Owners of private lawns want the grass kept short without doing the mowing. The product is a robotic lawn mower that works alone inside a buried boundary wire, drives home to charge, and starts again. Our brand sells online. The buyer unpacks it, sets it up without a dealer and changes worn blades at home, and every unit that arrives damaged or fails early comes back at our cost. It lives outdoors all season in rain, sun and wet clippings. Children and pets may come near it, so it must notice obstacles and being lifted, and anyone must be able to stop it at once. One person carries it.

It must use our existing charging station. This gives 24 V and 3 A through two sprung contacts that reach over the front of the machine and close on faces 70 mm apart, 168 mm above the ground.

The maker has moulding presses, a tool room and an assembly hall. Its regional suppliers cover sheet metal, castings, machining, extrusions, tube work, rubber, springs, fasteners, motors, batteries, electronics and surface treatment.

| Target | Limit |
|---|---|
| Volume | 20,000 a year |
| Length x width x height | at most 800 x 620 x 350 mm |
| Mass, ready to mow | at most 12 kg |
| Cutting width | at least 190 mm |
| Cutting height, set without tools | from 25 mm or less to 50 mm or more |
| Ground speed | at least 0.4 m/s |
| Cutter speed | 2500 rpm |
| Slope | 30 % |
| Mowing time per charge | 1 h |
| Mean power while mowing | 42 W |
| Drop in its carton | 0.6 m, still works |
| Safety | EN 50636-2-107 |
| Factory cost | about €330 |

---

**What the lawn asks**

1. **Climbing.** At the 12 kg limit on a 30 % slope, with a rolling resistance of 0.1 on grass, the mower needs 118 N x (0.287 + 0.096) = 45 N. I also let the whole 118 N stand on any one wheel, for holes and rough handling.
2. **Energy.** One hour at 42 W is 42 Wh.
3. **Bumps.** 12 kg at 0.5 m/s carries about 1.5 J into a tree.

**Two driven wheels and two casters**

4. Two rear wheels, each with its own motor, steer by their difference in speed, and two casters carry the nose. Four driven wheels would grip better, but two more gearmotors of about 0.5 kg each would take 1.0 of the 1.1 kg left under the limit, even without brakes, and add two motor bridges.
5. The rear wheels are 245 mm across, which leaves about 67 mm under the chassis at the axle. Each needs 45 / 2 x 0.1225 = 2.8 N m on the slope. A 0.055 N m motor through 120:1 gives 6.6 N m before losses. The unit is rated 4.5 N m, with 6.5 N m peak. At 4800 rpm the wheel turns at 40 rpm, or 0.51 m/s.
6. The gearbox's own output bearings carry the wheel, whose middle lies 27 mm outside the gearbox face. This saves a separate axle. The supplier must confirm the bearings for 118 N there.
7. Each caster hangs on a bent 8 mm stainless rod. A cast fork would need its own die, and the cost aim decides against it. One moulded half, used four times, makes both caster wheels.

**Cutting without a heavy blade**

8. A rigid steel bar of 220 x 40 x 2 mm holds about 19 J at 2500 rpm. Three loose blades of 2.7 g hold about 0.8 J each and fold back when they hit something. I choose the loose blades, on a moulded disc driven directly by the motor.
9. Blade pivots at 82 mm radius put the tips at 110 mm, a cut of 220 mm. The casters swing to within about 120 mm of the spindle, so 10 mm remains. A 240 mm cut would use it up.
10. The skirt stands about 140 mm outside the blade tips at the nose and 150 mm at the sides. That sets most of the body's size.
11. The chassis and spindle lean 4° nose down. The front of the disc cuts, and the rear blade tips pass 15 mm higher, clear of cut grass.
12. An aluminium plate turns freely on a ball bearing under the disc, so the spinning disc does not rub on the turf. One 11 mm hole lets out the 9.6 mm blade screw heads, so the owner changes blades with the plate in place.

**Height by hand, without lifting the chassis**

13. Raising the whole chassis would mean lifting most of 12 kg. I move only the cutter, with its motor in a cup on two steel rods. A 12 mm screw of 3 mm pitch gives 40 mm in about 13 turns. Its lead angle is about 5°, so it holds itself at any friction above 0.1.
14. The guiding rod stands 27 mm from the screw, in a bush 36 mm long. It cannot jam below a friction of 36 / (2 x 27) = 0.67. A rubber bellows closes the opening round the cup.

**A dry tub under a loose shell**

15. Motors, packs and boards sit in a moulded tub with one lid, one sponge cord squeezed by a third, and a membrane vent.
16. The shell floats on four rubber posts, 8 mm every level way, and its nose can rise 9 mm. Magnets over Hall sensors report both movements. A fixed shell with a contact strip would sense only where the strip runs, and not lifting. If the posts resist with about 30 N at 8 mm (estimate), they store only 0.12 J of the 1.5 J, so the shell ends on a rubber ring round a dome on the lid. Stopping the other 1.4 J within the ring's 5 mm takes at least 280 N, for which the dome must be worked out.
17. A rear handle makes the mower hang nose down, which a three-axis accelerometer on the main board reads. The controller stops all three motors beyond 30° of lean; the steepest slope is 17°. By the handle the rear wheels can thus rise about 330 mm x sin 30° = 165 mm from level ground with the blades running. This stays open: a lift sensor must be added at the rear. Ribs lead the pull to its two inner screws. I aim at three times the weight, which a pull test must confirm.

**Stopping it**

18. The red button's hook latches a sliding hatch over the keypad and holds a switch closed. The switch opens after about 1.3° of the button's 6.5°. The hook then frees the hatch, a spring pulls it open, and its magnet leaves a second sensor. The two lie in series, and either cuts the supply of all three motors. How long the disc then runs on isn't shown; its run-down must be worked out, and a brake for it isn't in the model yet. A plain button beside an exposed keypad would lack the second sensor and the rain cover.
19. With only shorted windings and gear friction the mower may creep on a slope, with children near. So each drive motor has a spring-applied brake at its rear end, which holds without current. On a 30 % slope 12 kg pull with 118 N x 0.287 = 34 N. That is 34 / 2 x 0.1225 = 2.1 N m at each wheel, or 0.017 N m at each motor. The brake is rated 0.05 N m, which makes 6 N m at the wheel before losses. When the wheel is forced, the gear losses add to that and may pass the gearbox's peak of 6.5 N m. With half the weight on each rear wheel and a grip of 0.8 (estimate), the tyre slips first, at 59 N x 0.8 x 0.1225 = 5.8 N m. With more weight on one wheel it may not, so the supplier must confirm the gearbox for a forced wheel. The motors' supply also releases the brakes, so they close after the red button too. A test on a 30 % slope must confirm that they hold. With the power off the rear wheels stay locked, so the mower is carried, not pushed.

**Power that ships easily**

20. One 18 V, 2.2 Ah pack holds 39.6 Wh, too little. Two hold 79 Wh. I take NiMH: it is heavier than lithium, 1.7 kg for both, but the parcel avoids lithium transport rules. The packs lie behind the axle and load the driven wheels. A foam pad presses them down, and lips 2.4 mm above stop them in a fall.

**How it is made**

- Shell, hatches, chassis and handle: ASA, injection moulded in walls of 2.5 to 3 mm, with mostly 1 to 3° of draft and rounded inside corners. It stands sunlight unpainted, which saves a finishing step. A thermoformed shell would need its bosses, ribs and magnet seats added as separate pieces.
- Motor mounts, motor cup, caster sleeves, blade disc: PA6-GF30, for stiffness under load.
- Wheels: PP, with TPE tyres stretched on and driven through twelve keys.
- Wheel and disc hubs: zinc die castings.
- Blades, skid plate, charging strips: stamped.
- Bellows, bumper, switch cap: EPDM, cured in moulds. Flat gaskets are die cut.
- Bought: gearmotors with their brakes, blade motor, packs, 608 bearings, posts, seals, switches, keypad, display and fasteners.

**Wires that must move**

- The blade motor's lead has a loop for the 40 mm travel. Ribs keep the other wires off the cutter.
- The nose lead has slack for the shell's float. It carries charging current and the stop switch, and unplugs under the nose.

**Order of assembly**

1. Boards, guide rods and bellows into the tub, then the cutter with its screw.
2. Press each sun gear on its motor, with the shaft's rear end supported so that no bearing takes the force. Join the gearbox and mount, and screw the drive in from the side.
3. Main switch, charging socket, packs and clamp.
4. Seal, lid and handle with 14 screws, then buffer ring and knob.
5. Casters, wheels, disc and skid plate.
6. Posts, the finished shell, the height hatch and the nose plug.

For service, four screws on the posts and one plug free the shell. The knob comes off by one screw before the lid.

**Check against the brief**

- Volume: not shown; the main parts come from moulds and dies, but press and assembly hours for 20,000 a year must be added up.
- Size: met, about 690 x 550 x 310 mm.
- Mass: met, 10.9 kg, of which the parking brakes take 0.2 kg.
- Cutting width: met, 220 mm.
- Cutting height: met, 18 to 58 mm at the lowest blade tip.
- Ground speed: met, 0.51 m/s at the motors' rated speed.
- Cutter speed: met, 2500 rpm is the blade motor's rated speed.
- Slope: torque met, 2.8 of 4.5 N m; grip on wet grass to be tested.
- Mowing time: met by calculation, 79 Wh / 42 W = 1.9 h with new packs, or 79 Wh / 52 W = 1.5 h if the parking brakes add 10 W.
- Mean power: to be tested; the parking brakes draw up to 5 W each to stay released, and the cutter at full rating takes 0.1 N m x 262 rad/s = 26 W at its shaft. Level driving adds 118 N x 0.1 x 0.51 m/s = 6 W, so at full cutter load the 42 W are missed once losses count. The brakes' holding power must come down.
- Station: the strips' faces are about 70.6 mm apart at 168 mm height, so each sprung contact must give way by 0.3 mm; docking to be tested.
- Boundary wire: loop boards at front and rear are there to sense it; their range and the drive home are to be tested.
- Carton drop: to be tested; the carton and its cushions have yet to be designed.
- EN 50636-2-107: open; the rear lift sensor must be added and the disc's run-down worked out before the test.
- Cost: not costed; parts and labour must be priced against the €330 before release. Bent stems, shared parts, unpainted plastic and direct blade drive serve it.

Still open: the caster tread clears its stem by about 2.5 mm, where wet grass may collect; if it jams in a trial, the stem's crank must go higher. At the lowest cut the skid plate's front edge is 10 mm above the ground. The stop hook drags on its tray while the hatch slides, so the springs need a trial, and the hatch a stronger one if it sticks.

design.py (build123d, millimetres) builds the pieces and their assembly, and ends with product, the parts list, where each made piece names the folder of its shop programs. Its other words: bodies: what moves as one, the first standing still; joins: how the copies of a body hold; joints: a tree, each at 0 in the pose drawn; holds_by: the pair that keeps a setting, or hand, or load; stops: copies that meet at the end of a range; couples: gears, screws, belts and cables; followers: pushed along until they touch; rolls: how it runs on the floor; springs: their two ends; cables: drawn only; order: each copy with the way it comes from, and how far; show: about six seconds of the product at work; along: threaded on before the wire is fixed; slings: cloth or cord fast to two bodies; in_place: wound, tied or threaded where it sits; yearly: how many are made in a year; spec: the ratings, loads, sizes and flows of such a product; aside: pushed off its place meanwhile; drives: what moves each axis. Part 1 of 4:

FILE: design.py
"""Robotic lawn mower, standing on its wheels. Its own frame has the origin under the rear axle, the nose toward -y and +x on its left."""
import math
from functools import cache

from build123d import *


# ---- Frames
MOWER = Rot(0, 0, 180)  # how that frame stands on the floor
AXLE_Z = 122.5
RAKE = 4  # the chassis, and the spindle with it, leans nose down
CHASSIS = Location((0, 0, AXLE_Z), (RAKE, 0, 0))
TRAY_Y, TRAY_Z, TRAY_SLOPE = -110, 249, 5.5  # the floor on which the keypad hatch slides
TRAY = Location((0, TRAY_Y, TRAY_Z), (TRAY_SLOPE, 0, 0))
SIDES = (1, -1)  # left, right
WALL = 3
SKIN = 2.5  # hatches and covers
DRAFT = 1
COVE, SKIN_COVE, ROOT = WALL / 2, SKIN / 2, WALL / 4  # radii of inside corners: between walls, between skins, at the roots of ribs and bosses
PILOT = {2.9: 2.35, 3.5: 2.85, 4.2: 3.45}  # cored holes for thread-forming screws
CLEAR = {2.9: 3.3, 3.5: 4, 4.2: 4.8}
PAN_HEAD = {2.9: (5.5, 2.4), 3.5: (6.6, 2.9), 4.2: (8, 3.5)}  # across, high

# ---- Shell
RIM_Z = 36
OUTER_X = 290  # the top surface runs out past the walls to here
# y; height of the deck; x and z of the valley, of the ridge and of the arch's root; height at OUTER_X
DECK_ROWS = [
    (-530, 117, 90, 113, 140, 107, 190, 97, 64),
    (-480, 151, 100, 145, 145, 137, 190, 124, 84),
    (-430, 177, 110, 169, 148, 161, 190, 150, 106),
    (-380, 199, 120, 193, 150, 186, 190, 175, 124),
    (-330, 219, 130, 214, 154, 209, 192, 197, 138),
    (-270, 240, 138, 234, 158, 232, 196, 218, 150),
    (-220, 253, 141, 245, 161, 247, 200, 231, 160),
    (-165, 264, 143, 255, 168, 264, 208, 239, 174),
    (-110, 272, 143, 264, 174, 280, 214, 249, 201),
    (-50, 280, 143, 273, 178, 296, 217, 263, 228),
    (10, 284, 143, 280, 179, 307, 218, 272, 242),
    (60, 285, 143, 283, 177, 310, 218, 273, 240),
    (100, 283, 143, 281, 170, 300, 214, 264, 222),
    (135, 277, 143, 273, 163, 280, 208, 244, 190),
    (172, 260, 140, 249, 160, 244, 200, 206, 140),
]
CREASE, SHOULDER = 4, 9  # half the width of the blend along a crease, and the radius between top and walls
WALL_LEVELS = (20, 170, 320)
# the walls in plan, nose to tail: x and y at each of the three levels
WALL_ROWS = [
    (0, -514, 0, -497, 0, -458), (60, -509, 55, -491, 43, -450), (118, -493, 108, -473, 82, -427),
    (171, -469, 153, -446, 112, -396), (217, -439, 191, -414, 133, -361), (249, -402, 217, -379, 148, -326),
    (261, -352, 229, -332, 162, -290), (261, -285, 238, -275, 186, -250), (260, -210, 248, -207, 218, -195),
    (263, -135, 257, -135, 241, -130), (274, -65, 269, -65, 250, -65), (280, 0, 274, 0, 252, -3),
    (280, 55, 274, 53, 250, 44), (272, 111, 267, 106, 238, 86), (226, 146, 220, 139, 192, 109),
    (125, 163, 122, 157, 108, 124), (0, 168, 0, 162, 0, 130),
]
# the lower edge seen from the side, y and z, from the end of the level skirt to the tail
RIM_LINE = [(-112, RIM_Z), (-92, 112), (-24, 149), (45, 173), (108, 184), (190, 198)]
# the scallop in each flank, y and z: its outline on the flank and out at SCALLOP_X
FLANK = Plane((216, -270, 119), x_dir=(0.085, 1, 0), z_dir=(1, -0.085, 0.25))
SCALLOP_X = 275
SCALLOP_IN = [(-354, 240), (-310, 119), (-236, 119), (-204, 202), (-165, 252), (-115, 296)]
SCALLOP_OUT = [(-452, 190), (-372, 54), (-172, 54), (-148, 140), (-118, 190), (-70, 232)]
BUMPER_T, BUMPER_RIB, BUMPER_SEAT = 3.6, 13, 2.8  # how far band, rib and screw seats stand out from the skirt
BUMPER_BAND = [(-540, 40), (-338, 40, 3), (-348, 69, 4), (-381, 69, 3), (-390, 94), (-390, 106), (-540, 106)]  # y, z
BUMPER_RIB_LINE = [(-540, 91), (-387, 91, 3), (-387, 109, 4), (-540, 109)]
BUMPER_SCREWS, BUMPER_PAD = [(-410, 66), (-359, 53)], 6  # y, z; the skirt's thickness there
FLOAT = 8  # the shell's travel each way on its posts
LIFT_SLEEVE, LIFT_WASHER = (5.3, 8, 12), (5.3, 15, 1.2)  # on the front posts; bore, outside, length
LIFT_PLAY = LIFT_SLEEVE[2] - WALL  # so far the shell's nose rises before it carries the chassis

# ---- Hatches, in the recess of the deck
RECESS = [(146, -53, 4), (166, -386, 155)]  # left half in plan: x, y, corner radius
RECESS_Z = 254.5  # where the recess has that outline
TRAY_KNEE, TRAY_NOSE = -206, (-395, 180)  # the floor falls more steeply ahead of the knee
WINDOW = [(95, -53), (95, 37.5, 10), (0, 51, 560)]
SILL = [(87, -53), (87, 30, 10), (0, 43, 480)]  # the opening under the ledges that carry the shut hatch
WINDOW_FOOT = 250
DRAIN_Y, DRAIN_D = -185, 8
SEAM = [(94, -203), (170, -158)]  # between the height hatch and the side panels
GAP = 1.2
# the raised middle of the height hatch: y, half width, height at the middle and at the edge
HUMP_ROWS = [(-440, 76, 177, 173), (-392, 78, 197, 194), (-345, 80, 218, 215), (-308, 81, 233, 230), (-303, 81, 238, 235), (-271, 83, 248, 245),
             (-268, 83, 251, 248), (-203, 87, 266, 261), (-142, 90, 281, 275), (-70, 91, 277, 273)]
HUMP_TAIL = [(93.4, -111, 3), (0, -125, 330)]
HINGE_Y, HINGE_Z, HINGE_HALF, HINGE_FLOOR = -390, 191.5, 15, 178
HINGE_FRONT, HINGE_LEG_X = -406, 9
HINGE_PIN, BUTTON_PIN = 40, 10
HATCH_RESTS = [(125, -228)]
HATCH_OPEN = 90
CATCH_Y, CATCH_Z = -222, 246  # a pair of magnets keeps the height hatch shut
STAY, STAY_X, STAY_FOLD = (10, 1), -55, (-343, 200.5)  # the strap that ends its swing
STAY_ENDS = [(-214, 239.5), (-250, 242)]  # y and z of its seats on the tray and under the hatch
PANEL_END, PANEL_SCREWS = 56.8, [(122, 35), (122, -45)]  # on the tray
SLIDE_TRAVEL = 89
SLIDE_FRONT, RUNNER_END, RUNNER_X = -92, -32, 100  # on the tray
SLIDE_TOP, SLIDE_DECK = 13, 2.8
BUTTON, BUTTON_TAIL = [(92, 56, 8), (92, 4, 8), (0, -9, 330)], (0, 68, 560)  # on the tray
BUTTON_TOP, BUTTON_CROWN = 31, 940
BUTTON_PIVOT, BUTTON_SWING, BUTTON_DIP = (-18, 8.5), 5, 1.5  # ahead of its face; it rises and dips so many degrees from where it is drawn
BUTTON_FOOT, BUTTON_ARM_X, BUTTON_ARM_T = SLIDE_DECK + 1.9, 82.5, 3  # its rim, and the arms that reach forward to the pins
HOOK_AT, HOOK, TONGUE_W = -56, (8, 3.4), 14  # the hook's face, its width and thickness, and the tongue that carries it
LATCH = (9.6, 5.6)  # the slot in the tray that the hook drops into
STOP_SWITCH, STOP_SWITCH_EAR, STOP_SWITCH_FOOT = (13.3, 6.4, 7.7), 11, -8.6  # under that slot; its foot below the latched hook
PLUNGER, PLUNGER_TRAVEL, PLUNGER_PRESSED = (2.4, 5.5), 2.1, 1.6  # its contact closes at 0.8
STOP_LEAD_D, STOP_LEAD_HOLE, STOP_LEAD_CLIPS = 3, (22, -438), [(18, -150), (50, -290), (50, -365)]  # under the deck to the nose
BUTTON_SPRING_AT, BUTTON_SPRING = 38, (8, 0.6, 25.7)  # outside, wire, fitted length
PULL_SPRING, PULL_SPRING_X, PULL_SPRING_FROM, PULL_SPRING_TO, PULL_SPRING_Z = (8, 0.8), 15, -39, -150, 5.5
SPRING_POST = 6  # each of its hooks lies round one
STOP_MAGNET = (-60, -80, 0.5)
MAGNET = (12, 6)

# ---- Nose
NOSE = [(37, -427, 8), (37, -510, 14)]
NOSE_FOOT, NOSE_DRAFT = 120, 3
NOSE_TOP = [(-427, 184), (-511, 171)]
NOSE_FLOOR = [(-424, 167), (-500, 130)]  # the pocket that the cover sits in
NOSE_POCKET = [(44, -425, 6), (44, -540, 6)]
NOSE_SCREWS = [(-446, 163), (-476, 148)]  # y, height of the seat
LEAD_HOLE, LEAD_SEAT = (18, -461), 153.5
BUSH = (12, 10.8, 2.4, 6.4)  # the strain relief: its hole, across the flats, the wall, its head
TERMINAL_T, TERMINAL_L, BUMPER_WASHER = 0.8, 11, (3.2, 9, 0.8)
STRIP, STRIP_AT, STRIP_HOLES = (54, 8, 0.8), (-474, 168), (9, 21)
CONTACT_SLEEVE = (3.2, 5, 3)  # through the cover's wall, so that strip and terminal are clamped on metal

# ---- Chassis, in its own frame: origin on the axle
TUB = [(193, 108, 55), (193, -52, 14), (109, -98, 14), (104, -378, 34)]  # the wall under the rim, left half
BEAK = [(66, -378, 10), (0, -434, 26)]
BAR_FLOOR, STEM_FLOOR, BEAK_FLOOR = -55, -24, -10
RAMP = (-52, -96)
TUB_DRAFT, TUB_ROUND = 2, 8
LEDGE_Z, JOINT_Z, RIM_WIDTH = 20, 30, 7.5
GROOVE, CORD, CORD_SQUEEZE = (0.4, 5.5), 4, 0.32  # the seal groove, measured out from the wall, and its sponge cord
LUGS = [(60, 108, 90), (176.9, 91.9, 45), (174, -62.4, -61), (108.7, -114, 0), (107.2, -196, 0), (105.8, -280, 0), (58, -384.8, -50)]  # x, y, facing
LUG_REACH = 11.5
BAR_HOLES, STEM_HOLES = [(99, -46), (-99, -46), (48, 68), (-48, 68), (118, 50)], [(92, -186), (-92, -186), (-91, -290)]
LABEL, LABEL_Y = (86, 40, 0.4), 31  # sunk field in the floor
ARM = [(112, -296, 3), (171, -320, 20), (193, -336, 14), (193, -366, 14), (177, -381, 10), (159, -378, 8), (151, -354, 5), (112, -354, 3)]
ARM_FLOOR, ARM_RIBS, ARM_HOLE, ARM_BOSS = 8, (-299, -325, -351), (139, -331), (112, -364)
ARM_WEB = [(96, -352), (155, -352), (174, -379), (171, -400, 4), (142, -379, 10), (72, -379)]
LID_TOP = 54
TOWER, TOWER_TOP = [(76, -196, 20), (76, -292, 20), (30, -356, 20)], 83
HOUSE, HOUSE_TOP = [(100, 66, 15), (100, -135, 15)], 118
HANDLE, HANDLE_FOOT, HANDLE_LIP = [(192, 94, 3), (184, 149, 10), (0, 163, 1000)], -42, 2
HANDLE_RIB, GUSSET_H, GUSSET_FROM_SCREW = 2.4, 16, 6.5  # on the handle, round its two inner screws
KNEE_Y, KNEE_DEPTH, KNEE_FOOT, GRIP = 126, 14, -25, 80  # the ribs under it, and the room for a hand between them
BUTTRESS_REACH, BUTTRESS_Z = LUG_REACH + 3, -8  # the ribs under those screws' lugs, and where they start to taper
POSTS = [(148, 56, 116), (84, -325, 56)]  # x, y, foot
POST_D, POST_H, POST_PLATE = 15, 35, 1.5
SWITCH_X, SWITCH_Z, SWITCH_D, CAP_SCREW_Y = 77, -22, 12, 70
SOCKET, SOCKET_D, PLUG_TURN, PLUG_ARM = (18, -390), 16, 24, 26
SOCKET_FLAT = 7  # from its axis; it keeps the angled plug pointing past the blades
VENT, VENT_D = (-20, -110), 6

# ---- Wheel drives; sizes along the axle are measured from the middle
GASKET_T, FOAM_FREE = 1, 1.5  # the gap that feet or posts leave for a gasket, and the foam one as cut
BOSS_X, MOUNT_T, MOUNT_H, MOUNT_SIZE = 204, 4, 12, 52
MOUNT_X = BOSS_X + GASKET_T
MOUNT_SCREWS, MOUNT_BOSS = [(19, 18.5), (19, -18.5)], 9
GASKET, GASKET_FREE, GASKET_ROOM = (36.4, 43.4), 3, 2.4  # the rubber ring between mount and chassis; as cut, and squeezed
GEAR_D, GEAR_L, GEAR_PCD, GEAR_RATIO, DRIVE_MOTOR_L, MOTOR_NOSE = 36, 52, 30, 120, 70, 18
BRAKE_L, BRAKE_DISC = 20, (25, 3, 13)  # the parking brake, within the motor's length; its disc: across, thick, and how far from the rear end
MOTOR_SHAFT, MOTOR_TIP, SUN_PRESS, MOTOR_LEAD_R = 4, 11, 0.01, 11  # its shaft, how far that stands out, the sun gear's interference, and where its lead leaves
SEAL = (12, 19, 5)
SHAFT_D, FLAT_D, FLAT = 12, 10, 4  # all three motors: at the seal, at the hub, and from the axis to the flat
HUB_X, HUB_L, HUB_D, PEG_D, PEG_PCD = 219, 16, 18, 7, 36
HUB_WASHER = (10.5, 20, 2)  # between a shaft's shoulder and its zinc hub
WHEEL_X, WHEEL_W, WHEEL_R, TREAD_R, RIM_R = 232, 36, 122.5, 117.5, 114
KNOBS, SPOKES, CAP_R = 24, 5, 103
WHEEL_RIBS, TYRE_STRETCH = 9, 2.4
TYRE_KEYS, TYRE_KEY = 12, (3, 8)  # ribs inside the tyre that lie in notches of the rim: wide, deep

# ---- Casters
SWIVEL, TRAIL = (169, -352), 22
CASTER_R, CASTER_W, CASTER_HUB = 49, 52, 23
CASTER_TURN = (-12, -12)
ROD, ROD_BEND, CRANK_X, CRANK_Z = 8, 12, 37, 99
SLEEVE_FOOT, SLEEVE_TOP, SLEEVE_D, SLEEVE_EAR = 107, 148, 28, 20
STEM_WASHER, STEM_END = (8.4, 16, 1.6), 5.6  # one outside each inner ring; how far the rod runs past its last bearing
STEM_SPACER = (8.4, 12, 20)  # between the upright inner rings
STEM_SHOULDER = CRANK_Z + ROD_BEND + 3  # the lower bearing stands on it
BEARING, BEARING_SEAT, CRUSH = (8, 22, 7), 22.25, 0.12  # 608-2RS; the mouth of its seat, and how far it flattens the ribs there

# ---- Cutter; heights in the chassis frame, as set for a cut of 40
SPINDLE_Y, LIFT = -265, 20
COLLAR_R, COLLAR_Z, WELL_R, WELL_Z = 89.5, -36, 48, 12
BELLOWS_SEAT, BELLOWS_LIP, TIE_Z = 38, (34.5, 42, 2), -34.5  # radius of the hole in the well's roof; the lips' radii and thickness
GUIDES, GUIDE_L, LEAD_Y, LEAD_D, LEAD_PITCH = [(27, -58), (-60, 0)], 36, -61, 12, 3  # from the spindle
FENDER_X = 78
CUP_R, CUP_FOOT, CUP_TOP, CUFF, NUT_L = 32, -39, 49, 1.4, 16
GUIDE_BORES = (ROD + 0.2, ROD + 0.8)  # the rod beside the screw guides; the far one only keeps the cup from turning
GUIDE_FOOT, GUIDE_HEAD = CUP_TOP - GUIDE_L - LIFT - 1, CUP_TOP + LIFT + 1
MOTOR_RING, MOTOR_GROOVE = (46, 1.5), (2.4, 1.15)  # O-ring under the blade motor; its groove's width and depth
BLADE_MOTOR, BLADE_MOTOR_PCD = (54, 52), 38
DISC_R, DISC_Z, DISC_SEAT, DISC_PCD = 88, -57.5, -48, 32
BLADE, BLADE_PIVOT_R, BLADE_EYE, BLADE_TURN = (36, 18, 0.6), 82, 8, -115
BLADE_HOLE, BLADE_BEVEL, BLADE_SOCKET = 5.2, 20, (3, 1.8)
BLADE_SWING = (0, 135, 135)
PLATE_D, PLATE_T, PLATE_Z, PLATE_PCD, PLATE_TURN = 187, 1.5, -66, 30, -95
PLATE_CAP, PLATE_BORE, CAP_BORE, ACCESS_D = (38, 1), 16, 11, 11
DOME_D, BUFFER = 47, (46, 56, 8)  # the dome under the knob, and the rubber ring round it: bore, outside, height
KNOB_FOOT, KNOB_H, KNOB_D = TOWER_TOP + BUFFER[2] + 1, 16, 36
KNOB_HEX, KNOB_THREAD = (8, 8), 7.5  # the screw's end, across the flats and long, and the depth of its M4 thread
SHELL_COLLAR, SHELL_COLLAR_Z = BUFFER[1] + 2 * FLOAT + 0.2, TOWER_TOP + 2.5  # it meets the rubber ring; bore and foot
CROSS_PIN = (3, 18)
LEAD_PINS = (CUP_TOP - NUT_L - LIFT - CROSS_PIN[0] / 2, CUP_TOP + LIFT + CROSS_PIN[0] / 2)  # they stop the nut

# ---- Electrics, in the chassis frame but for keypad and display
PACK, PACK_FOOT, PACK_YS, POCKET = (219, 22.7, 67.6), -42, (39.5, 67), (220.4, 25.1)  # 15 sub-C cells, 43 long, with their links and insulators
CLAMP_SCREWS, CLAMP_FOOT, PAD, PAD_ROOM = (14, 93), -38, (22, 48, 12), 8
CLAMP_LIPS, LIP_GAP = PACK_FOOT + PACK[2] - 3, 2.4  # the lips are notched round the packs, and clear one of 69 x 25
BOARD_T = 1.6
MAIN_BOARD, MAIN_AT, MAIN_HOLES = (160, 140), (0, -135, -13), [(x, y) for x in (-74, 0, 74) for y in (-64, 47)]
LOOP_BOARD, LOOP_HOLES = (130, 30), [(-32, 0), (32, 0)]
LOOP_AT, REAR_LOOP_AT = (0, -348, -13), (0, -12, -44)  # between the casters, and under the axle
DISPLAY_BOARD, DISPLAY_AT, DISPLAY_HOLES = (124, 56), (0, -6, 109), [(x, y) for x in (-56, 56) for y in (-22, 22)]
HALL_BOARD, HALL_HOLES = (16, 34), [(0, -12), (0, 12)]
HALL_AT = [(-60, -92, HOUSE_TOP + 7), (60, -105, HOUSE_TOP), (-34, -374, LID_TOP)]  # stop, bump, lift
HALL_DROP = 12
PANEL, PANEL_Y, PANEL_OPENING, PANEL_HOLES, PANEL_POST = (172, 86), -4, (134, 66), [(78, -35), (78, 35)], 7
KEYPAD, DISPLAY, DISPLAY_CENTRE = (146, 78, 0.6), (62, 34), (11, -8)
LCD_H = 9
# the plugs on the main board: x, y, turn
PLUGS = {"left pack": (14, 62, 0), "right pack": (-26, 62, 0), "switch": (52, 62, 0), "bump": (68, 63, 0), "display": (-46, 63, 0), "hatch": (-62, 63, 0), "rear loop": (-74, 30, 90), "left motor": (73.5, -8, 90),
         "right motor": (-73.5, -8, 270), "blade motor": (-22, -63, 0), "loop": (-61, -63, 0), "lift": (-46, -63, 0), "charge": (73, 16, 90), "stop": (62, -63, 0)}
LOOP_PLUG, DISPLAY_PLUG, KEYPAD_PLUG, HALL_PLUG = (-14, 8), (-38, -21), (-46, 2), (0, 3.5)
KEYS = [*((x, y, 10, 9) for x in (-30, -43, -56) for y in (-28, -16, -4, 8)), *((x, 24, 15, 9) for x in (-40, -16, 2, 20, 38)), *((55, y, 12, 9) for y in (-22, -8, 6))]


# ---- Shapes that several pieces use
def both(points):
    """Each point on the left, and its twin on the right."""
    return [(s * p[0], *p[1:]) for p in points for s in SIDES]


def whole(half):
    """A closed outline from its left half."""
    return [*half, *[(-p[0], *p[1:]) for p in half[::-1] if p[0]]]


def slope(angle):
    return math.tan(math.radians(angle))


def resampled(rows, count):
    """Rows at even steps of their first number, on smooth curves through the given ones."""
    rates = [[(v - u) / (b[0] - a[0]) for u, v in zip(a, b)] for a, b in zip(rows, rows[1:])]
    slopes = [rates[0], *([(p + q) / 2 for p, q in zip(a, b)] for a, b in zip(rates, rates[1:])), rates[-1]]
    out = []
    for i in range(count):
        y = rows[0][0] + (rows[-1][0] - rows[0][0]) * i / (count - 1)
        k = max(j for j in range(len(rows) - 1) if rows[j][0] <= y)
        h = rows[k + 1][0] - rows[k][0]
        t = (y - rows[k][0]) / h
        out.append([(1 + 2 * t) * (1 - t) ** 2 * a + t * (1 - t) ** 2 * h * p + t * t * (3 - 2 * t) * b + t * t * (t - 1) * h * q
                    for a, b, p, q in zip(rows[k], rows[k + 1], slopes[k], slopes[k + 1])])
    return out


def mitre(before, after):
    """How a corner moves when both its faces move 1 along their normals."""
    return (before + after) / (1 + before.dot(after))


def outline(points, z=0, grow=0):
    """A closed wire through corners (x, y, radius), moved outward by grow."""
    corners = [Vector(p[0], p[1], z) for p in points]
    hand = math.copysign(1, sum(a.cross(b).Z for a, b in zip(corners, corners[1:] + corners[:1])))
    spots = []
    for i, p in enumerate(corners):
        into, out = (p - corners[i - 1]).normalized(), (corners[(i + 1) % len(corners)] - p).normalized()
        p = p + mitre(Vector(into.Y, -into.X), Vector(out.Y, -out.X)) * hand * grow
        if len(points[i]) < 3:
            spots.append([p])
            continue
        radius = max(points[i][2] + grow * math.copysign(1, into.cross(out).Z) * hand, 0.3)
        half = math.acos(into.dot(out)) / 2
        reach = radius * math.tan(half)
        spots.append([p - into * reach, p + (out - into).normalized() * radius * (1 / math.cos(half) - 1), p + out * reach])
    edges = []
    for spot, following in zip(spots, spots[1:] + spots[:1]):
        edges += [Edge.make_three_point_arc(*spot)] if len(spot) > 1 else []
        edges.append(Edge.make_line(spot[-1], following[0]))
    return Wire(edges)


def profile(points, grow=0):
    return Face(outline(points, 0, grow))


def oblong(width, length, radius, x=0, y=0):
    return [(x + i * width / 2, y + j * length / 2, radius)[:3 if radius else 2] for i, j in ((1, 1), (1, -1), (-1, -1), (-1, 1))]


def prism(points, z0, z1, grow=0, draft=DRAFT):
    """The outline at z0, narrowing toward z1."""
    if not draft:
        return Solid.extrude(Face(outline(points, z0, grow)), (0, 0, z1 - z0))
    return Solid.make_loft([outline(points, z0, grow), outline(points, z1, grow - abs(z1 - z0) * slope(draft))], ruled=True)


def peg(d, z0, z1, draft=DRAFT):
    """A boss or a hole: d across at z0, narrowing toward z1."""
    plane, height = Plane((0, 0, z0), x_dir=(1, 0, 0), z_dir=(0, 0, z1 - z0)), abs(z1 - z0)
    return Solid.make_cone(d / 2, d / 2 - height * slope(draft), height, plane) if draft else Solid.make_cylinder(d / 2, height, plane)


def pilot(screw, z0, z1):
    """The cored hole for a thread-forming screw, from its mouth at z0."""
    return peg(PILOT[screw], z0, z1, 0.7)


def rib(a, b, z0, z1, t=2):
    """A wall from a to b, t thick at its root z0."""
    across = Vector(b[1] - a[1], a[0] - b[0]).normalized() * t / 2
    return prism([(p[0] + s * across.X, p[1] + s * across.Y) for p, s in ((a, 1), (b, 1), (b, -1), (a, -1))], z0, z1, draft=0.6)


def across(points, half, grow=0):
    """A side outline (y, z), carried across the mower."""
    return Solid.extrude(Plane.YZ.offset(-half) * profile(points, grow), (2 * half, 0, 0))


def beside(line, way, lower=0, half=200):
    """All that lies above (way 1) or below (-1) a line of (y, z) points, drawn on past its ends."""
    ends = [Vector(a) + (Vector(a) - Vector(b)).normalized() * 120 for a, b in ((line[0], line[1]), (line[-1], line[-2]))]
    points = [tuple(ends[0])[:2], *line[1:-1], tuple(ends[1])[:2]]
    return across([*points, (points[-1][0], 200 + 300 * way), (points[0][0], 200 + 300 * way)], half, lower * way)


def capped(solid, radius, way=1):
    """The solid, with the edges of its top (way 1) or bottom rounded."""
    return solid.fillet(radius, max(solid.faces(), key=lambda face: face.normal_at().Z * way).edges())


def floor_edges(solid):
    """Where its walls meet its floor."""
    walls = solid.faces().filter_by(lambda face: abs(face.normal_at().Z) < 0.2).edges()
    return solid.faces().filter_by(lambda face: face.normal_at().Z < -0.5).edges().filter_by(lambda edge: edge in walls)


def inside_corners(part, z0, z1=None, way=1):
    """The sharp inside corners that lie at that level or between two: of a part (way 1), or of what it is cut from (-1)."""
    sides, top = {}, z0 if z1 is None else z1
    for face in part.faces():
        for edge in face.edges():
            if z0 - 0.01 < (edge @ 0.5).Z < top + 0.01:
                sides.setdefault(edge, []).append((face, edge))
    pairs = (pair for pair in sides.values() if len(pair) == 2)
    return ShapeList(edge for (face, edge), (other, _) in pairs if way * face.normal_at(edge @ 0.5).cross(edge % 0.5).dot(other.normal_at(edge @ 0.5)) > 0.3)


def rooted(solid, z, radius=ROOT, way=1):
    """A rib or boss with a radius at its root, on a wall whose face lies at z and looks up (way 1) or down."""
    wall = prism(oblong(1200, 1200, 0), z, z - 2 * way, draft=0)
    joined = solid + wall
    return joined.fillet(radius, inside_corners(joined, z)) - wall


def ring(r, count, start=0):
    return [(r * math.cos(math.radians(start + k * 360 / count)), r * math.sin(math.radians(start + k * 360 / count))) for k in range(count)]


def spot(frame, *point):
    """A point of that frame, in the mower's."""
    return (frame * Pos(*point)).position


# ---- The skin of the shell; depth measures inward from the outside
@cache
def top_body(depth):
    """All that lies under the deck, ridges and arches."""
    rows = resampled(DECK_ROWS, 19)
    lines = [[Vector(0, r[0], r[1]), *(Vector(r[k], r[0], r[k + 1]) for k in (2, 4, 6)), Vector(OUTER_X, r[0], r[8])] for r in rows]
    sections = []
    for i, line in enumerate(lines):
        ahead, behind = lines[max(i - 1, 0)], lines[min(i + 1, len(lines) - 1)]
        normals = [Vector(a.Z - b.Z, 0, b.X - a.X).normalized() for a, b in zip(line, line[1:])]
        ways = [Vector(0, 0, 1), *map(mitre, normals, normals[1:]), Vector(0, 0, 1 / normals[-1].Z)]
        crown, valley, ridge, root, edge = (p - w * depth * math.hypot(1, (b - a).dot(w.normalized()) / (b.Y - a.Y)) for p, w, a, b in zip(line, ways, ahead, behind))
        belly = (root + edge) / 2 + Vector(0, 0, 7)
        knots = [Vector(valley.X / 2, crown.Y, crown.Z), valley, ridge, root, belly]
        blends = [(p + (a - p).normalized() * CREASE, p, p + (b - p).normalized() * CREASE) for a, p, b in zip(knots, knots[1:], knots[2:])]
        foot = Vector(OUTER_X, edge.Y, 0)
        half = [blends[0], (blends[0][2], blends[1][0]), blends[1], (blends[1][2], blends[2][0]), blends[2], (blends[2][2], belly, edge), (edge, foot)]
        flip = lambda p: Vector(-p.X, p.Y, p.Z)
        start = blends[0][0]
        spans = [(flip(start), crown * 2 - Vector(0, start.Y, start.Z), start), *half, (foot, flip(foot)), *([flip(p) for p in s[::-1]] for s in half[::-1])]
        sections.append(Wire([Edge.make_bezier(*s) for s in spans]))
    return Solid.make_loft(sections)


@cache
def wall_body(depth):
    """All that lies within the skirt, the arches' sides and the tail."""
    rings = [[Vector(*p, z) for p in whole([r[2 * k:2 * k + 2] for r in WALL_ROWS])] for k, z in enumerate(WALL_LEVELS)]
    sections = []
    for k, ring in enumerate(rings):
        points = []
        for i, p in enumerate(ring):
            along = (ring[(i + 1) % len(ring)] - p).normalized() + (p - ring[i - 1]).normalized()
            out = Vector(along.Y, -along.X).normalized()
            rise = rings[min(k + 1, 2)][i] - rings[max(k - 1, 0)][i]
            points.append(p - out * depth * math.hypot(1, rise.dot(out) / rise.Z * (k > 0)))
        tail = len(WALL_ROWS) - 1
        points = points[tail:] + points[:tail]
        sections.append(Wire([Edge.make_spline(points, periodic=True, parameters=list(range(len(points) + 1)))]))
    return Solid.make_loft(sections)


def scallop(depth):
    """What is scooped out of the left flank, between fender and arch."""
    flank = FLANK.offset(-depth)
    sections = []
    for outline, x_at in ((SCALLOP_IN, lambda y, z: flank.origin.X - flank.z_dir.dot(Vector(0, y, z) - Vector(0, *tuple(flank.origin)[1:])) / flank.z_dir.X), (SCALLOP_OUT, lambda y, z: SCALLOP_X)):
        p = [Vector(0, *q) for q in outline]
        normals = [Vector(0, b.Z - a.Z, a.Y - b.Y).normalized() for a, b in zip(p, p[1:])]
        ways = [normals[0], *map(mitre, normals, normals[1:]), normals[-1]]
        grow = depth * (0.55 if outline is SCALLOP_IN else 1.35)
        p = [q + w * grow for q, w in zip(p, ways)]
        p = [Vector(x_at(q.Y, q.Z), q.Y, q.Z) for q in p]
        sections.append(Wire([Edge.make_line(p[0], p[1]), Edge.make_line(p[1], p[2]), Edge.make_spline(p[2:], parameters=[0, 1, 1.75, 2.5]), Edge.make_line(p[-1], p[0])]))
    return Solid.make_loft(sections, ruled=True)


@cache
def shell_body(depth):
    with BuildPart() as body:
        add(top_body(depth))
        add(wall_body(depth), mode=Mode.INTERSECT)
        wall = max(body.faces(), key=lambda face: len(face.edges()))
        fillet([edge for edge in wall.edges() if edge.bounding_box(optimal=False).min.Z > RIM_Z], SHOULDER - depth)
        add([scallop(depth), scallop(depth).mirror(Plane.YZ)], mode=Mode.SUBTRACT)
        if depth:  # inside, round the scallops' steep edges; toward the arches they flatten out
            fillet(inside_corners(body.part, RIM_Z, 300, -1).filter_by(lambda edge: (edge @ 0.5).Y < SCALLOP_IN[3][0]), COVE)
    return body.part


def under_rim():
    """All that lies under the shell's lower edge."""
    with BuildPart() as below:
        with BuildSketch(Plane.YZ):
            with BuildLine():
                Polyline(RIM_LINE[-1], (RIM_LINE[-1][0], -40), (-560, -40), (-560, RIM_Z), RIM_LINE[0])
                knee = (RIM_LINE[1][0] - 8, RIM_LINE[1][1] - 24)
                Line(RIM_LINE[0], knee)
                Spline(knee, (RIM_LINE[1][0] + 10, RIM_LINE[1][1] + 6), *RIM_LINE[2:], tangents=((0.22, 1), (1, 0.17)))
            make_face()
        extrude(amount=320, both=True)
    return below.part


def tray_line():
    return [(y, TRAY_Z + (y - TRAY_Y) * slope(TRAY_SLOPE)) for y in (0, TRAY_KNEE)] + [TRAY_NOSE]


def recess(depth=0, grow=0):
    """The room that the hatches lie in."""
    room = (prism(whole(RECESS), RECESS_Z - 90, RECESS_Z + 70, depth + grow - 90 * slope(DRAFT), -DRAFT) & beside(tray_line(), 1, depth)).solid()
    square = room & prism(oblong(2 * (RUNNER_X + 2 + depth), 20, 0, 0, RECESS[0][1]), RECESS_Z - 10, RECESS_Z + 10, draft=-DRAFT)  # where the keypad hatch's runners stop
    return room.fillet(COVE + depth, floor_edges(room)) + square


def window(depth=0):
    """Over the keypad."""
    upper, lower = (prism(whole(plan), WINDOW_FOOT - 6, 300, depth - 0.2, -2) for plan in (WINDOW, SILL))
    upper = (upper & beside(tray_line(), 1, depth)).solid()
    room = lower + upper.fillet(COVE + depth, floor_edges(upper).sort_by(Axis.Y)[1:])
    return room.fillet(COVE, inside_corners(room, WINDOW_FOOT, 300)) if depth else room


def hatch_plan():
    return prism(whole(RECESS), 170, 300, -GAP - 0.6, 0)


def hinge_pocket(depth=0):
    seat = prism(oblong(2 * HINGE_HALF + 11, 20.4, 0.8, 0, HINGE_FRONT + 9.7), HINGE_FLOOR - depth, 215, depth, -DRAFT)
    return seat + prism(oblong(2 * HINGE_HALF + 10.6, 12, 0.8, 0, HINGE_Y + 4), HINGE_FLOOR + 6.8 - depth, 215, depth, -DRAFT)


def nose_pocket(depth=0):
    return capped((prism(whole(NOSE_POCKET), 100, 200, depth - 1, -2) & beside(NOSE_FLOOR, 1, depth)).solid(), COVE + depth, -1)


def post_tops():
    return [CHASSIS * Pos(x, y, z + POST_H) for x, y, z in both(POSTS)]


def buffer_centre():
    return spot(CHASSIS, 0, SPINDLE_Y + LEAD_Y, (SHELL_COLLAR_Z + TOWER_TOP + BUFFER[2]) / 2)


def latched_hook():
    """The middle of the tip of the stop button's hook, with the hatch shut and the button up."""
    y, z = BUTTON_PIVOT
    return spot(TRAY * Location((0, y + SLIDE_TRAVEL, z), (BUTTON_SWING, 0, 0)), 0, HOOK_AT + HOOK[1] / 2 - y, -z)


def spring_anchor():
    """The top of the post for the hatch's spring."""
    return spot(TRAY, PULL_SPRING_X, PULL_SPRING_TO - SPRING_POST / 2 - 0.6, PULL_SPRING_Z) + Vector(0, 0, 4)


def height_at(line, y):
    """On a line of (y, z) points that runs toward the nose."""
    (y0, z0), (y1, z1) = next(pair for pair in zip(line, line[1:]) if pair[1][0] <= y)
    return z0 + (y - y0) * (z1 - z0) / (y1 - y0)


def shell_magnets():
    """Where the faces of the bump and the lift magnet lie."""
    return [Pos(spot(CHASSIS, x, y, z + 7)) for x, y, z in HALL_AT[1:]]


def magnet_seat():
    """For a glued magnet whose face lies on z = 0."""
    return peg(MAGNET[0] + 0.2, MAGNET[1], -15, -0.6)


def bush_hole(z0, z1, play=0):
    return peg(BUSH[0] - play, z0, z1, 0) & prism(oblong(2 * BUSH[0], BUSH[1] - play, 0), z0, z1, draft=0)


@cache
def bumper_seats():
    """Where the bumper's screws meet the skirt, z pointing out."""
    seats = []
    for side, y, z in both([(1, *p) for p in BUMPER_SCREWS]):
        point, normal = max(wall_body(0).find_intersection_points(Axis((0, y, z), (side, 0, 0))), key=lambda hit: hit[0].X * side)
        seats.append(Plane(point, z_dir=normal * math.copysign(1, normal.X * side)).location)
    return seats


def make_shell(drilled=True):
    knob, hook, switch_seat = buffer_centre(), latched_hook(), STOP_SWITCH_FOOT + BOARD_T
    with BuildPart() as room:
        add(shell_body(WALL))
        add(recess(WALL) + (window(WALL) & across(oblong(200, 200, 0, WINDOW[0][1] + 101, WINDOW_FOOT + 100), 120)), mode=Mode.SUBTRACT)
        under_deck = lambda p: abs(p.X) < RECESS[1][0] and (p.Y < TRAY_Y or p.Z > RECESS_Z + 14)
        fillet(inside_corners(room.part, HINGE_Z, 300, -1).filter_by(lambda edge: under_deck(edge @ 0.5)), COVE)
        add(nose_pocket(WALL), mode=Mode.SUBTRACT)
        fillet(room.edges(Select.NEW), COVE)
        add(hinge_pocket(WALL), mode=Mode.SUBTRACT)
        with Locations(*(Plane(seat.position, x_dir=(*tuple(Plane(seat).z_dir)[:2], 0)).location for seat in bumper_seats())):  # pads for the bumper's screws
            add(prism(oblong(2 * BUMPER_PAD, 8, 2), -5, 70, draft=-DRAFT), mode=Mode.SUBTRACT)
        with Locations(*post_tops()):
            add(peg(22, 0, 30, -6), mode=Mode.SUBTRACT)
        fillet(room.edges(Select.NEW), COVE)
        collar = Pos(0, knob.Y) * peg(SHELL_COLLAR + 2 * WALL, knob.Z - 8, knob.Z + 28, -DRAFT)  # it ends the shell's float
        add(collar & CHASSIS * Pos(0, SPINDLE_Y + LEAD_Y) * peg(2 * SHELL_COLLAR, SHELL_COLLAR_Z, 2 * SHELL_COLLAR_Z, 0), mode=Mode.SUBTRACT)
        fillet(room.edges(Select.NEW), COVE)
        with Locations(*(Pos(hook) * Pos(s * STOP_SWITCH_EAR, 0) for s in SIDES)):  # bosses for the stop switch
            add(peg(6.2, switch_seat, 2, -DRAFT), mode=Mode.SUBTRACT)
        for x, y in STOP_LEAD_CLIPS:  # pairs of ribs that grip its lead
            with Locations(*((x + s * (STOP_LEAD_D / 2 + 0.75), y, height_at(tray_line(), y)) for s in SIDES)):
                add(rib((0, -3), (0, 3), 0, -9, 1.8), mode=Mode.SUBTRACT)
        with Locations(*shell_magnets()):
            add(peg(MAGNET[0] + 4, 0, 45, -0.6), mode=Mode.SUBTRACT)
            add(magnet_seat())
        with Locations(shell_magnets()[1]):
            add(peg(MAGNET[0] - 1, 0, 23, 0.6))
    with BuildPart() as shell:
        add(shell_body(0))
        add([recess(), hinge_pocket(), nose_pocket(), window()], mode=Mode.SUBTRACT)
        for seats, hole in ((post_tops()[:2], 5.4), (post_tops()[2:], LIFT_SLEEVE[1] + 0.4)):  # wells for the post screws
            with Locations(*seats):
                add([capped(peg(16.5, WALL, 45, -6), 0.5, -1), peg(hole, -1, WALL + 1, -5)], mode=Mode.SUBTRACT)
        with Locations((0, knob.Y)):
            add(peg(SHELL_COLLAR - 0.2, knob.Z - 9, knob.Z + 32, -DRAFT), mode=Mode.SUBTRACT)
        add([room.part, under_rim()], mode=Mode.SUBTRACT)
        with Locations(hook):  # the latch
            add(prism(oblong(*LATCH, 0), -2, 6, draft=0), mode=Mode.SUBTRACT)
            with Locations(*both([(STOP_SWITCH_EAR, 0)])):
                add(pilot(2.9, switch_seat, 1.5), mode=Mode.SUBTRACT)
        with Locations(STOP_LEAD_HOLE):
            add(peg(STOP_LEAD_D + 0.6, NOSE_FLOOR[1][1], NOSE_FLOOR[0][1], 0), mode=Mode.SUBTRACT)
        for y, z in NOSE_SCREWS:  # seats for the nose cover
            with Locations((0, y, z)):
                add((Pos(0, y, z) * peg(15, -16, 0, 2) & beside(NOSE_FLOOR, 1, 1)).moved(Pos(0, -y, -z)))
                fillet(shell.edges(Select.NEW), ROOT)
                add([peg(10, -18, -WALL, 2), peg(CLEAR[4.2], -WALL - 1, 1, 0)], mode=Mode.SUBTRACT)
        add(Pos(*LEAD_HOLE, LEAD_SEAT) * peg(20.5, -14, 0, 2) & beside(NOSE_FLOOR, 1, 1))  # level seat for the strain relief
        with Locations((*LEAD_HOLE, LEAD_SEAT)):
            add([peg(15.8, -18, -BUSH[2], 2), bush_hole(-WALL, 1)], mode=Mode.SUBTRACT)
        add(Pos(0, CATCH_Y, CATCH_Z) * peg(MAGNET[0] + 5.5, 0, -20, -0.6) & beside(tray_line(), 1, 1))  # the hatch's catch
        fillet(shell.edges(Select.NEW), ROOT)
        with Locations((0, CATCH_Y, CATCH_Z - WALL - MAGNET[1])):
            add(magnet_seat(), mode=Mode.SUBTRACT)
        with Locations((STAY_X, *STAY_ENDS[0])):  # seat of the hatch's stay
            add([peg(8.6, -3.8, 0), peg(8.6, -3.8, -11)])
            add(pilot(3.5, 0, -9.2), mode=Mode.SUBTRACT)
        add([prism(oblong(9, 2.8, 0, s * HINGE_LEG_X, HINGE_FRONT + 1.4), HINGE_FLOOR - 5, HINGE_FLOOR + 1, draft=0) for s in SIDES], mode=Mode.SUBTRACT)  # slots for the hinge block
        with Locations(*(Pos(spot(TRAY, *p)) for p in both(PANEL_SCREWS))):
            add(peg(CLEAR[3.5] + 0.4, -5, 2, 0), mode=Mode.SUBTRACT)
        stop = spot(TRAY, 0, SLIDE_FRONT, 3)  # end stops of the keypad hatch
        add([rib((s * 88, stop.Y - 1.1), (s * RUNNER_X, stop.Y - 1.1), stop.Z - 4.5, stop.Z + 1, 2.2) for s in SIDES])
        add([rib((x, stop.Y - 1), (x, stop.Y - 9), stop.Z - 5.6, stop.Z + 0.5) for x, in both([(90,), (RUNNER_X - 2,)])])
        post = [peg(SPRING_POST + 0.2, -24, 0, 0.6), rib((0, 0), (0, 10), -22, -8.5)]  # for the pull spring
        add([Pos(spring_anchor()) * part & beside(tray_line(), 1, 1) for part in post])
        with Locations(spring_anchor()):
            add(pilot(2.9, 0, -18), mode=Mode.SUBTRACT)
        if drilled:
            with Locations(*bumper_seats()):
                add(peg(PILOT[2.9], -BUMPER_PAD - 2, 2, 0), mode=Mode.SUBTRACT)
            with Locations((0, DRAIN_Y)):  # where the sprue stood
                add(peg(DRAIN_D, TRAY_Z - 30, TRAY_Z, 0), mode=Mode.SUBTRACT)
    return shell.part


def make_bumper(drilled=True):
    with BuildPart() as bumper:
        add(wall_body(-BUMPER_T) & across(BUMPER_BAND, 300))
        add(wall_body(-BUMPER_RIB) & across(BUMPER_RIB_LINE, 300))
        add(wall_body(-0.1), mode=Mode.SUBTRACT)
        with Locations(*bumper_seats()):
            add(peg(10.5, BUMPER_SEAT, 6, 0), mode=Mode.SUBTRACT)
            if drilled:
                add(peg(CLEAR[2.9], -1, 4, 0), mode=Mode.SUBTRACT)
    return bumper.part


def strip_seats():
    """The middle of each charging strip on the nose cover's side: x runs toward the tail, z points out."""
    (y0, z0), (y1, z1) = NOSE_TOP
    seats = []
    for side in SIDES:
        normal, along = Vector(side, 0, slope(NOSE_DRAFT)).normalized(), Vector(0, y0 - y1, z0 - z1)
        middle = (side * (NOSE[0][0] - (STRIP_AT[1] - NOSE_FOOT) * slope(NOSE_DRAFT)), *STRIP_AT)
        seats.append(Plane(middle, x_dir=along - normal * along.dot(normal), z_dir=normal).location)
    return seats


def strip_bores():
    """Place along the strip and diameter: one hole takes the contact sleeve, the other a plain screw."""
    return zip(STRIP_HOLES, (CONTACT_SLEEVE[1] + 0.1, 3.2))


def make_nose_cover(drilled=True):
    form = lambda depth, radius: capped((prism(whole(NOSE), NOSE_FOOT, 195, -depth, NOSE_DRAFT) & beside(NOSE_TOP, -1, depth)).solid(), radius)
    with BuildPart() as cover:
        add(form(0, 3.2))
        add(form(SKIN, 0.7), mode=Mode.SUBTRACT)
        add(beside(NOSE_FLOOR, -1, -0.2), mode=Mode.SUBTRACT)
        for y, z in NOSE_SCREWS:
            add(Pos(0, y) * peg(7.6, z, 190, -0.6) & beside(NOSE_TOP, -1, 1))
            add(Pos(0, y) * pilot(4.2, z, 190) & beside(NOSE_TOP, -1, SKIN + 0.1), mode=Mode.SUBTRACT)
        if drilled:
            for x, d in strip_bores():
                with Locations(*(seat * Pos(x, 0) for seat in strip_seats())):
                    add(peg(d, -4, 1, 0), mode=Mode.SUBTRACT)
    return cover.part


def make_charging_strip():
    with BuildPart() as strip:
        with BuildSketch():
            RectangleRounded(*STRIP[:2], 2)
            with Locations(*((x, 0) for x in STRIP_HOLES)):
                Circle(1.6, mode=Mode.SUBTRACT)
        extrude(amount=STRIP[2])
    return strip.part


@cache
def hump(depth):
    sections = []
    for y, half, middle, edge in HUMP_ROWS:
        drop, x = depth * 1.08, half - depth
        corners = [(-x, y, edge - drop), (-x - 6, y, edge - 45), (x + 6, y, edge - 45), (x, y, edge - drop)]
        sections.append(Wire([*Wire.make_polygon(corners, close=False).edges(), Edge.make_bezier(corners[3], (0, y, 2 * middle - edge - drop), corners[0])]))
    return Solid.make_loft(sections, ruled=True)


@cache
def hatch_body(depth):
    return top_body(depth) + hump(depth)


def make_height_hatch(drilled=True):
    (x0, y0), (x1, y1) = SEAM
    plan = whole([(x1, -420), (x1, y1 - GAP / 2), (HUMP_TAIL[0][0], y0 - GAP / 2), *HUMP_TAIL])
    with BuildPart() as hatch:
        add(hatch_plan() & prism(plan, 160, 310, draft=0))
        add(hatch_body(0), mode=Mode.INTERSECT)
        add(hatch_body(SKIN), mode=Mode.SUBTRACT)
        fillet(inside_corners(hatch.part, HINGE_Z, RECESS_Z + 30).filter_by(lambda edge: abs((edge % 0.5).Y) > 0.5), SKIN_COVE)  # along both sides of the raised middle
        for x, y in both(HATCH_RESTS):
            add(Pos(x, y) * peg(3.6, 250, 220) & beside(tray_line(), 1) & top_body(1))
        catch, stay = Pos(0, CATCH_Y, CATCH_Z + 0.3), Pos(STAY_X, *STAY_ENDS[1])
        add(catch * peg(MAGNET[0] + 3.6, 0, 18, -0.6) & hump(1))
        fillet(hatch.edges(Select.NEW), ROOT)
        add(stay * (peg(8, 0, 16, -DRAFT) + rib((0, -14), (0, 14), 16, 4) + rib((-12, 0), (12, 0), 16, 4)) & hump(1))
        add([catch * magnet_seat(), catch * peg(MAGNET[0] - 1.2, 0, 18, 0.6) & hump(SKIN - 0.1), stay * pilot(3.5, 0, 9.2)], mode=Mode.SUBTRACT)
        with BuildSketch(Plane.YZ):  # the knuckle
            with Locations((HINGE_Y, HINGE_Z)):
                Circle(3.4)
                Polygon((0, 3.4), (-1.5, 0), (2.4, -2.4), (7, 5.2), (9, 7.2), (8, 8.6), align=None)
        extrude(amount=HINGE_HALF, both=True)
        if drilled:
            with Locations((0, HINGE_Y, HINGE_Z)):
                Cylinder(1.6, 2 * HINGE_HALF + 2, rotation=(0, 90, 0), mode=Mode.SUBTRACT)
    return hatch.part


def make_hinge_block(drilled=True):
    deck = lambda lower: [(HINGE_FRONT, HINGE_Z - 3.4 - lower), (HINGE_Y, HINGE_Z + 3.5 - lower)]
    half = HINGE_HALF + 4.8
    with BuildPart() as block:
        add(prism(oblong(2 * half, 19.1, 1, 0, HINGE_FRONT + 10.25), HINGE_FLOOR, 200, draft=0.6) & beside(deck(0), -1))
        add(prism(oblong(2 * HINGE_HALF + 0.7, 40, 0, 0, HINGE_Y - 6), HINGE_FLOOR, 200, draft=0.6) & beside(deck(SKIN), -1), mode=Mode.SUBTRACT)
        add(prism(oblong(2 * HINGE_HALF + 0.7, 20, 0, 0, HINGE_Y + 4.8), HINGE_FLOOR, 200, draft=-0.6), mode=Mode.SUBTRACT)
        add(across([(HINGE_Y + 1, HINGE_Z + 4), (HINGE_Y + 5, HINGE_Z), (HINGE_Y + 5, HINGE_Z + 8)], 30), mode=Mode.SUBTRACT)
        catch = HINGE_FLOOR - WALL - 0.05
        leg = [(HINGE_FRONT + 0.2, HINGE_Z - 3.8), (HINGE_FRONT + 2.2, HINGE_Z - 3.8), (HINGE_FRONT + 1.6, catch - 3), (HINGE_FRONT + 0.4, catch - 3), (HINGE_FRONT - 0.7, catch - 0.6), (HINGE_FRONT - 0.7, catch), (HINGE_FRONT + 0.05, catch)]
        with Locations(*both([(HINGE_LEG_X, 0)])):  # snap legs
            add(across(leg, 4))
        if drilled:
            with Locations((0, HINGE_Y, HINGE_Z)):
                Cylinder(1.475, 2 * half + 2, rotation=(0, 90, 0), mode=Mode.SUBTRACT)
    return block.part


@cache
def make_left_panel():
    """Beside the keypad hatch, whose runner it holds down. In the tray's frame."""
    (x0, y0), (x1, y1) = SEAM
    back = TRAY.inverse()
    inside = back * top_body(1)
    with BuildPart() as panel:
        add(back * (hatch_plan() & prism([(x0 + 0.6, 0), (x0 + 0.6, y0 + GAP), (x1, y1 + GAP / 2), (x1, 0)], 160, 310, draft=0)))
        add(back * top_body(0), mode=Mode.INTERSECT)
        add(prism(oblong(400, 20, 0, 0, PANEL_END + 10), -10, 40, draft=0), mode=Mode.SUBTRACT)
        add(back * top_body(SKIN), mode=Mode.SUBTRACT)
        add(rib((RUNNER_X - 3, SLIDE_FRONT + 8), (RUNNER_X - 3, 52), 26, SLIDE_DECK + 0.3) & inside)
        add(rib((RUNNER_X + 1.3, SLIDE_FRONT + 10), (RUNNER_X + 1.3, 52), 26, 0.2) & inside)
        for x, y in PANEL_SCREWS:
            add(Pos(x, y) * peg(7, 0, 26, -0.6) & inside)
            add(Pos(x, y) * pilot(3.5, 0, 26) & back * top_body(SKIN - 0.3), mode=Mode.SUBTRACT)
    return panel.part


def make_right_panel():
    with BuildPart() as panel:
        add(mirror(make_left_panel(), Plane.YZ, mode=Mode.PRIVATE))
    return panel.part


def hood(block, radius):
    """The part of that block which lies ahead of the button, with its edges rounded but for those at the front and the foot."""
    solid = block.solid()
    return solid.fillet(radius, [edge for edge in solid.edges() if (edge @ 0.5).Z > 1 and (edge @ 0.5).Y > SLIDE_FRONT + 1 and (abs((edge @ 0.5).X) > 75 or abs((edge % 0.5).Z) < 0.1)])


def under_hatch(wall):
    """The hollow of the keypad hatch: open at the front, closed by a wall ahead of the button."""
    return hood(prism(whole([(80, SLIDE_FRONT - 6), (80, 20)]), -1, SLIDE_TOP - SKIN, -SKIN, 3) - prism(whole(BUTTON), -2, SLIDE_TOP, GAP + wall, -3), SKIN_COVE)

def make_keypad_hatch(drilled=True):
    """Slides forward under the height hatch. In the tray's frame."""
    plate, runners = whole([(80, SLIDE_FRONT), (80, 20)]), whole([(RUNNER_X, SLIDE_FRONT, 1), (RUNNER_X, RUNNER_END, 1), (91, RUNNER_END, 1), (91, 14)])
    with BuildPart() as hatch:
        add(hood(prism(plate, 0, SLIDE_TOP, draft=3) - prism(whole(BUTTON), -1, 20, GAP - (SLIDE_DECK + 1) * slope(3), -3), SKIN))
        add([prism(runners, 0, SLIDE_DECK, draft=3), prism(whole(BUTTON), 0, SLIDE_DECK, -0.5)])  # runners, and the deck under the button
        fillet(inside_corners(hatch.part, SLIDE_DECK), SKIN_COVE)
        add(under_hatch(2), mode=Mode.SUBTRACT)
        add(prism(oblong(TONGUE_W + 2, -HOOK_AT, 1, 0, HOOK_AT / 2 - 2), SLIDE_DECK + 0.4, 20, draft=-DRAFT), mode=Mode.SUBTRACT)  # slot for the button's tongue
        add([rib((s * 73, BUTTON_PIVOT[0]), (s * 78.5, BUTTON_PIVOT[0]), SLIDE_TOP - 1, BUTTON_PIVOT[1] - 4, 6) for s in SIDES])  # for the button's pins
        with Locations((0, BUTTON_SPRING_AT)):
            add(peg(BUTTON_SPRING[0] - 2, 1, 9))
            add(peg(3, -1, 7), mode=Mode.SUBTRACT)
        with Locations((PULL_SPRING_X, PULL_SPRING_FROM + SPRING_POST / 2)):  # it ends closer to the tray than the spring's wire is thick
            add(peg(SPRING_POST, SLIDE_TOP - 1, 0.2))
            fillet(hatch.edges(Select.NEW), ROOT)
            add(peg(2.6, 0, SLIDE_TOP - SKIN), mode=Mode.SUBTRACT)
        with Locations(STOP_MAGNET):
            add(peg(MAGNET[0] + 4, 0, SLIDE_TOP - 2, -DRAFT))
            fillet(hatch.edges(Select.NEW), ROOT)
            add([magnet_seat(), capped(peg(MAGNET[0] - 1.2, 0, SLIDE_TOP - SKIN - 0.5), ROOT)], mode=Mode.SUBTRACT)
        if drilled:
            with Locations((0, *BUTTON_PIVOT)):
                Cylinder(1.475, 200, rotation=(0, 90, 0), mode=Mode.SUBTRACT)
    return hatch.part


def make_stop_button(drilled=True):
    """In the tray's frame, pressed: its hook rides on the tray until the hatch is pulled shut."""
    foot, (pivot, _), hook_y = BUTTON_FOOT, BUTTON_PIVOT, HOOK_AT + HOOK[1] / 2
    shoulder = (pivot - HOOK_AT) * math.sin(math.radians(BUTTON_SWING))  # it lands on the tray as the hook drops into the latch

    def form(depth, radius):
        crown = Solid.make_cylinder(BUTTON_CROWN - depth, 100, Plane((0, -25, BUTTON_TOP - BUTTON_CROWN), x_dir=(1, 0, 0), z_dir=(0, 1, 0)))
        return capped((prism(whole([BUTTON_TAIL, *BUTTON]), foot, 40, -depth) & crown).solid(), radius)

    with BuildPart() as button:
        add(form(0, 3.5))
        add(form(SKIN, SKIN_COVE), mode=Mode.SUBTRACT)
        add(rib((0, HOOK_AT), (0, -4.5), foot, SLIDE_TOP, TONGUE_W))  # tongue, hook and arms
        add([rib((s * BUTTON_ARM_X, pivot - 5), (s * BUTTON_ARM_X, 4), foot, SLIDE_TOP, BUTTON_ARM_T) for s in SIDES])
        fillet(inside_corners(button.part, foot, SLIDE_TOP - 1), SKIN_COVE)
        add(rib((0, HOOK_AT + HOOK[1]), (0, -6.5), foot, SLIDE_TOP - SKIN, TONGUE_W - 4.4), mode=Mode.SUBTRACT)
        fillet(inside_corners(button.part, foot, SLIDE_TOP - SKIN), SKIN_COVE)
        add([rib((-width / 2, hook_y), (width / 2, hook_y), foot, tip, HOOK[1]) for width, tip in ((TONGUE_W, shoulder), (HOOK[0], 0))])
        with Locations((0, BUTTON_SPRING_AT)):  # spring seat
            add(peg(BUTTON_SPRING[0] + 5, BUTTON_TOP - 1.5, 20))
            fillet(button.edges(Select.NEW), ROOT)
            add(capped(peg(BUTTON_SPRING[0] + 1.4, 19, BUTTON_TOP - SKIN), 0.5), mode=Mode.SUBTRACT)
        if drilled:
            with Locations(*((s * BUTTON_ARM_X, *BUTTON_PIVOT) for s in SIDES)):
                Cylinder(1.6, BUTTON_ARM_T + 2, rotation=(0, 90, 0), mode=Mode.SUBTRACT)
    return button.part


def coil(outer, wire, length):
    with BuildPart() as spring:
        add(peg(outer, 0, length, 0))
        add(peg(outer - 2 * wire, 0, length, 0), mode=Mode.SUBTRACT)
    return spring.part


def make_button_spring():
    return coil(*BUTTON_SPRING)


def make_hatch_spring():
    return coil(*PULL_SPRING, PULL_SPRING_FROM - PULL_SPRING_TO)


# ---- Chassis
def rim_plan():
    return whole([*TUB, *BEAK])


def lug_places():
    return [Location((s * x, y, 0), (0, 0, turn if s > 0 else 180 - turn)) for x, y, turn in LUGS for s in SIDES]


def lug_ear():
    return [(3, 11), (LUG_REACH + 10, 0, 5), (3, -11)]


@cache
def tub(depth):
    """The lower chassis as one solid; depth measures inward from the outside."""
    top, grow = JOINT_Z + bool(depth), (JOINT_Z + bool(depth) - LEDGE_Z) * slope(TUB_DRAFT) - depth
    floor = across([(140, BAR_FLOOR), (RAMP[0], BAR_FLOOR, 20), (RAMP[1], STEM_FLOOR, 20), (-450, STEM_FLOOR), (-450, 60), (140, 60)], 220, -depth)
    body = (prism(whole(TUB), top, -70, grow, TUB_DRAFT) & floor).solid()
    body = body.fillet(TUB_ROUND - depth, floor_edges(body))
    (x, y, _), tip = BEAK
    root = (x + (x - tip[0]) * 0.2, y + (y - tip[1]) * 0.2)
    beak = prism(whole([(root[0], -330, 10), (*root, 10), tip]), top, BEAK_FLOOR + depth, grow, TUB_DRAFT)
    body += capped(beak, TUB_ROUND - depth, -1)
    return body.fillet(COVE + depth, inside_corners(body, STEM_FLOOR, JOINT_Z))


def axle_end(side):
    """On the axle at the middle of the chassis, z pointing out to that side, y up."""
    return Plane((0, 0, 0), x_dir=(0, side, 0), z_dir=(side, 0, 0)).location


def switch_seat():
    """On the outside of the rear wall, z pointing out."""
    return Plane((SWITCH_X, TUB[0][1] - (LEDGE_Z - SWITCH_Z) * slope(TUB_DRAFT), SWITCH_Z), x_dir=(1, 0, 0), z_dir=(0, 1, -slope(TUB_DRAFT))).location


def sleeve_seat(z):
    """Where the left swivel axis crosses that level of the chassis."""
    return SWIVEL[0], SWIVEL[1] / math.cos(math.radians(RAKE)) + z * slope(RAKE)


def caster_arm():
    """The left arm, open at the top, with the web ahead of it."""
    x, y = sleeve_seat(JOINT_Z)
    floor = ARM_FLOOR + WALL
    pocket = capped(prism([(x, y, max(r, 5)) for x, y, r in ARM], JOINT_Z + 1, floor, -SKIN, 2), SKIN_COVE, -1)
    with BuildPart() as arm:
        add(capped(prism(ARM, JOINT_Z, ARM_FLOOR, draft=2), 2, -1))
        add(prism(ARM_WEB, JOINT_Z, JOINT_Z - WALL))
        fillet(inside_corners(arm.part, JOINT_Z - WALL), SKIN_COVE)
        add([rib((76, -377.8), (142, -377.8), JOINT_Z - 1, 21, 2.2), rib((141, -377), (167, -395.5), JOINT_Z - 1, 21, 2.2), rib((167, -395.5), (168, -379), JOINT_Z - 1, 21, 2.2)])
        add(pocket, mode=Mode.SUBTRACT)
        add([rib((102.5, at), (114, at), LEDGE_Z + 1, ARM_FLOOR + 1, 2.4) for at in ARM_RIBS])  # across the slot, to the chassis wall
        add([rooted(rib((114, at), (150, at - 4), ARM_FLOOR + 1, JOINT_Z - 1), floor) for at in (-318, -340)])
        with Locations(*((x, y + s * SLEEVE_EAR) for s in SIDES)):
            add(rooted(peg(8.6, ARM_FLOOR + 1, JOINT_Z), floor))
            add(pilot(4.2, JOINT_Z, ARM_FLOOR + WALL), mode=Mode.SUBTRACT)
        with Locations(sleeve_seat(ARM_FLOOR + 1.5)):
            add(peg(SLEEVE_D + 0.2, ARM_FLOOR - 1, ARM_FLOOR + WALL + 1, 0), mode=Mode.SUBTRACT)
        with Locations(ARM_HOLE):
            add(rooted(peg(7.5, ARM_FLOOR + 1, ARM_FLOOR + 10), floor))
            add(pilot(4.2, ARM_FLOOR, ARM_FLOOR + 8), mode=Mode.SUBTRACT)
        with Locations(ARM_BOSS):
            add(rooted(peg(9, JOINT_Z - 1, 18), JOINT_Z - WALL, ROOT, -1))
            add(peg(4, 18, JOINT_Z - WALL), mode=Mode.SUBTRACT)
    return arm.part


def lower_lug():
    with BuildPart() as lug:
        add(prism(lug_ear(), JOINT_Z, JOINT_Z - WALL))
        add([rib((4, s * 9), (LUG_REACH + 1, s * 3.4), JOINT_Z - 1, LEDGE_Z + 0.5, 1.8) for s in SIDES] + [rib((-2, 0), (LUG_REACH - 2, 0), LEDGE_Z + 2, 8)])
        with Locations((LUG_REACH, 0)):
            add(peg(8.6, JOINT_Z - 1, 13))
    return lug.part


def buttresses():
    """The mower hangs from its two rear lugs when it is carried; these ribs tie them to the floor."""
    (x, y, _), top, foot = LUGS[0], LEDGE_Z + 2, BAR_FLOOR + TUB_ROUND
    side = across([(y - 4, top), (y + BUTTRESS_REACH, top), (y + BUTTRESS_REACH, BUTTRESS_Z), (y - 4, foot)], 100)
    return [rib((s * x, y - 5), (s * x, y + BUTTRESS_REACH), top, foot, WALL) & side for s in SIDES]
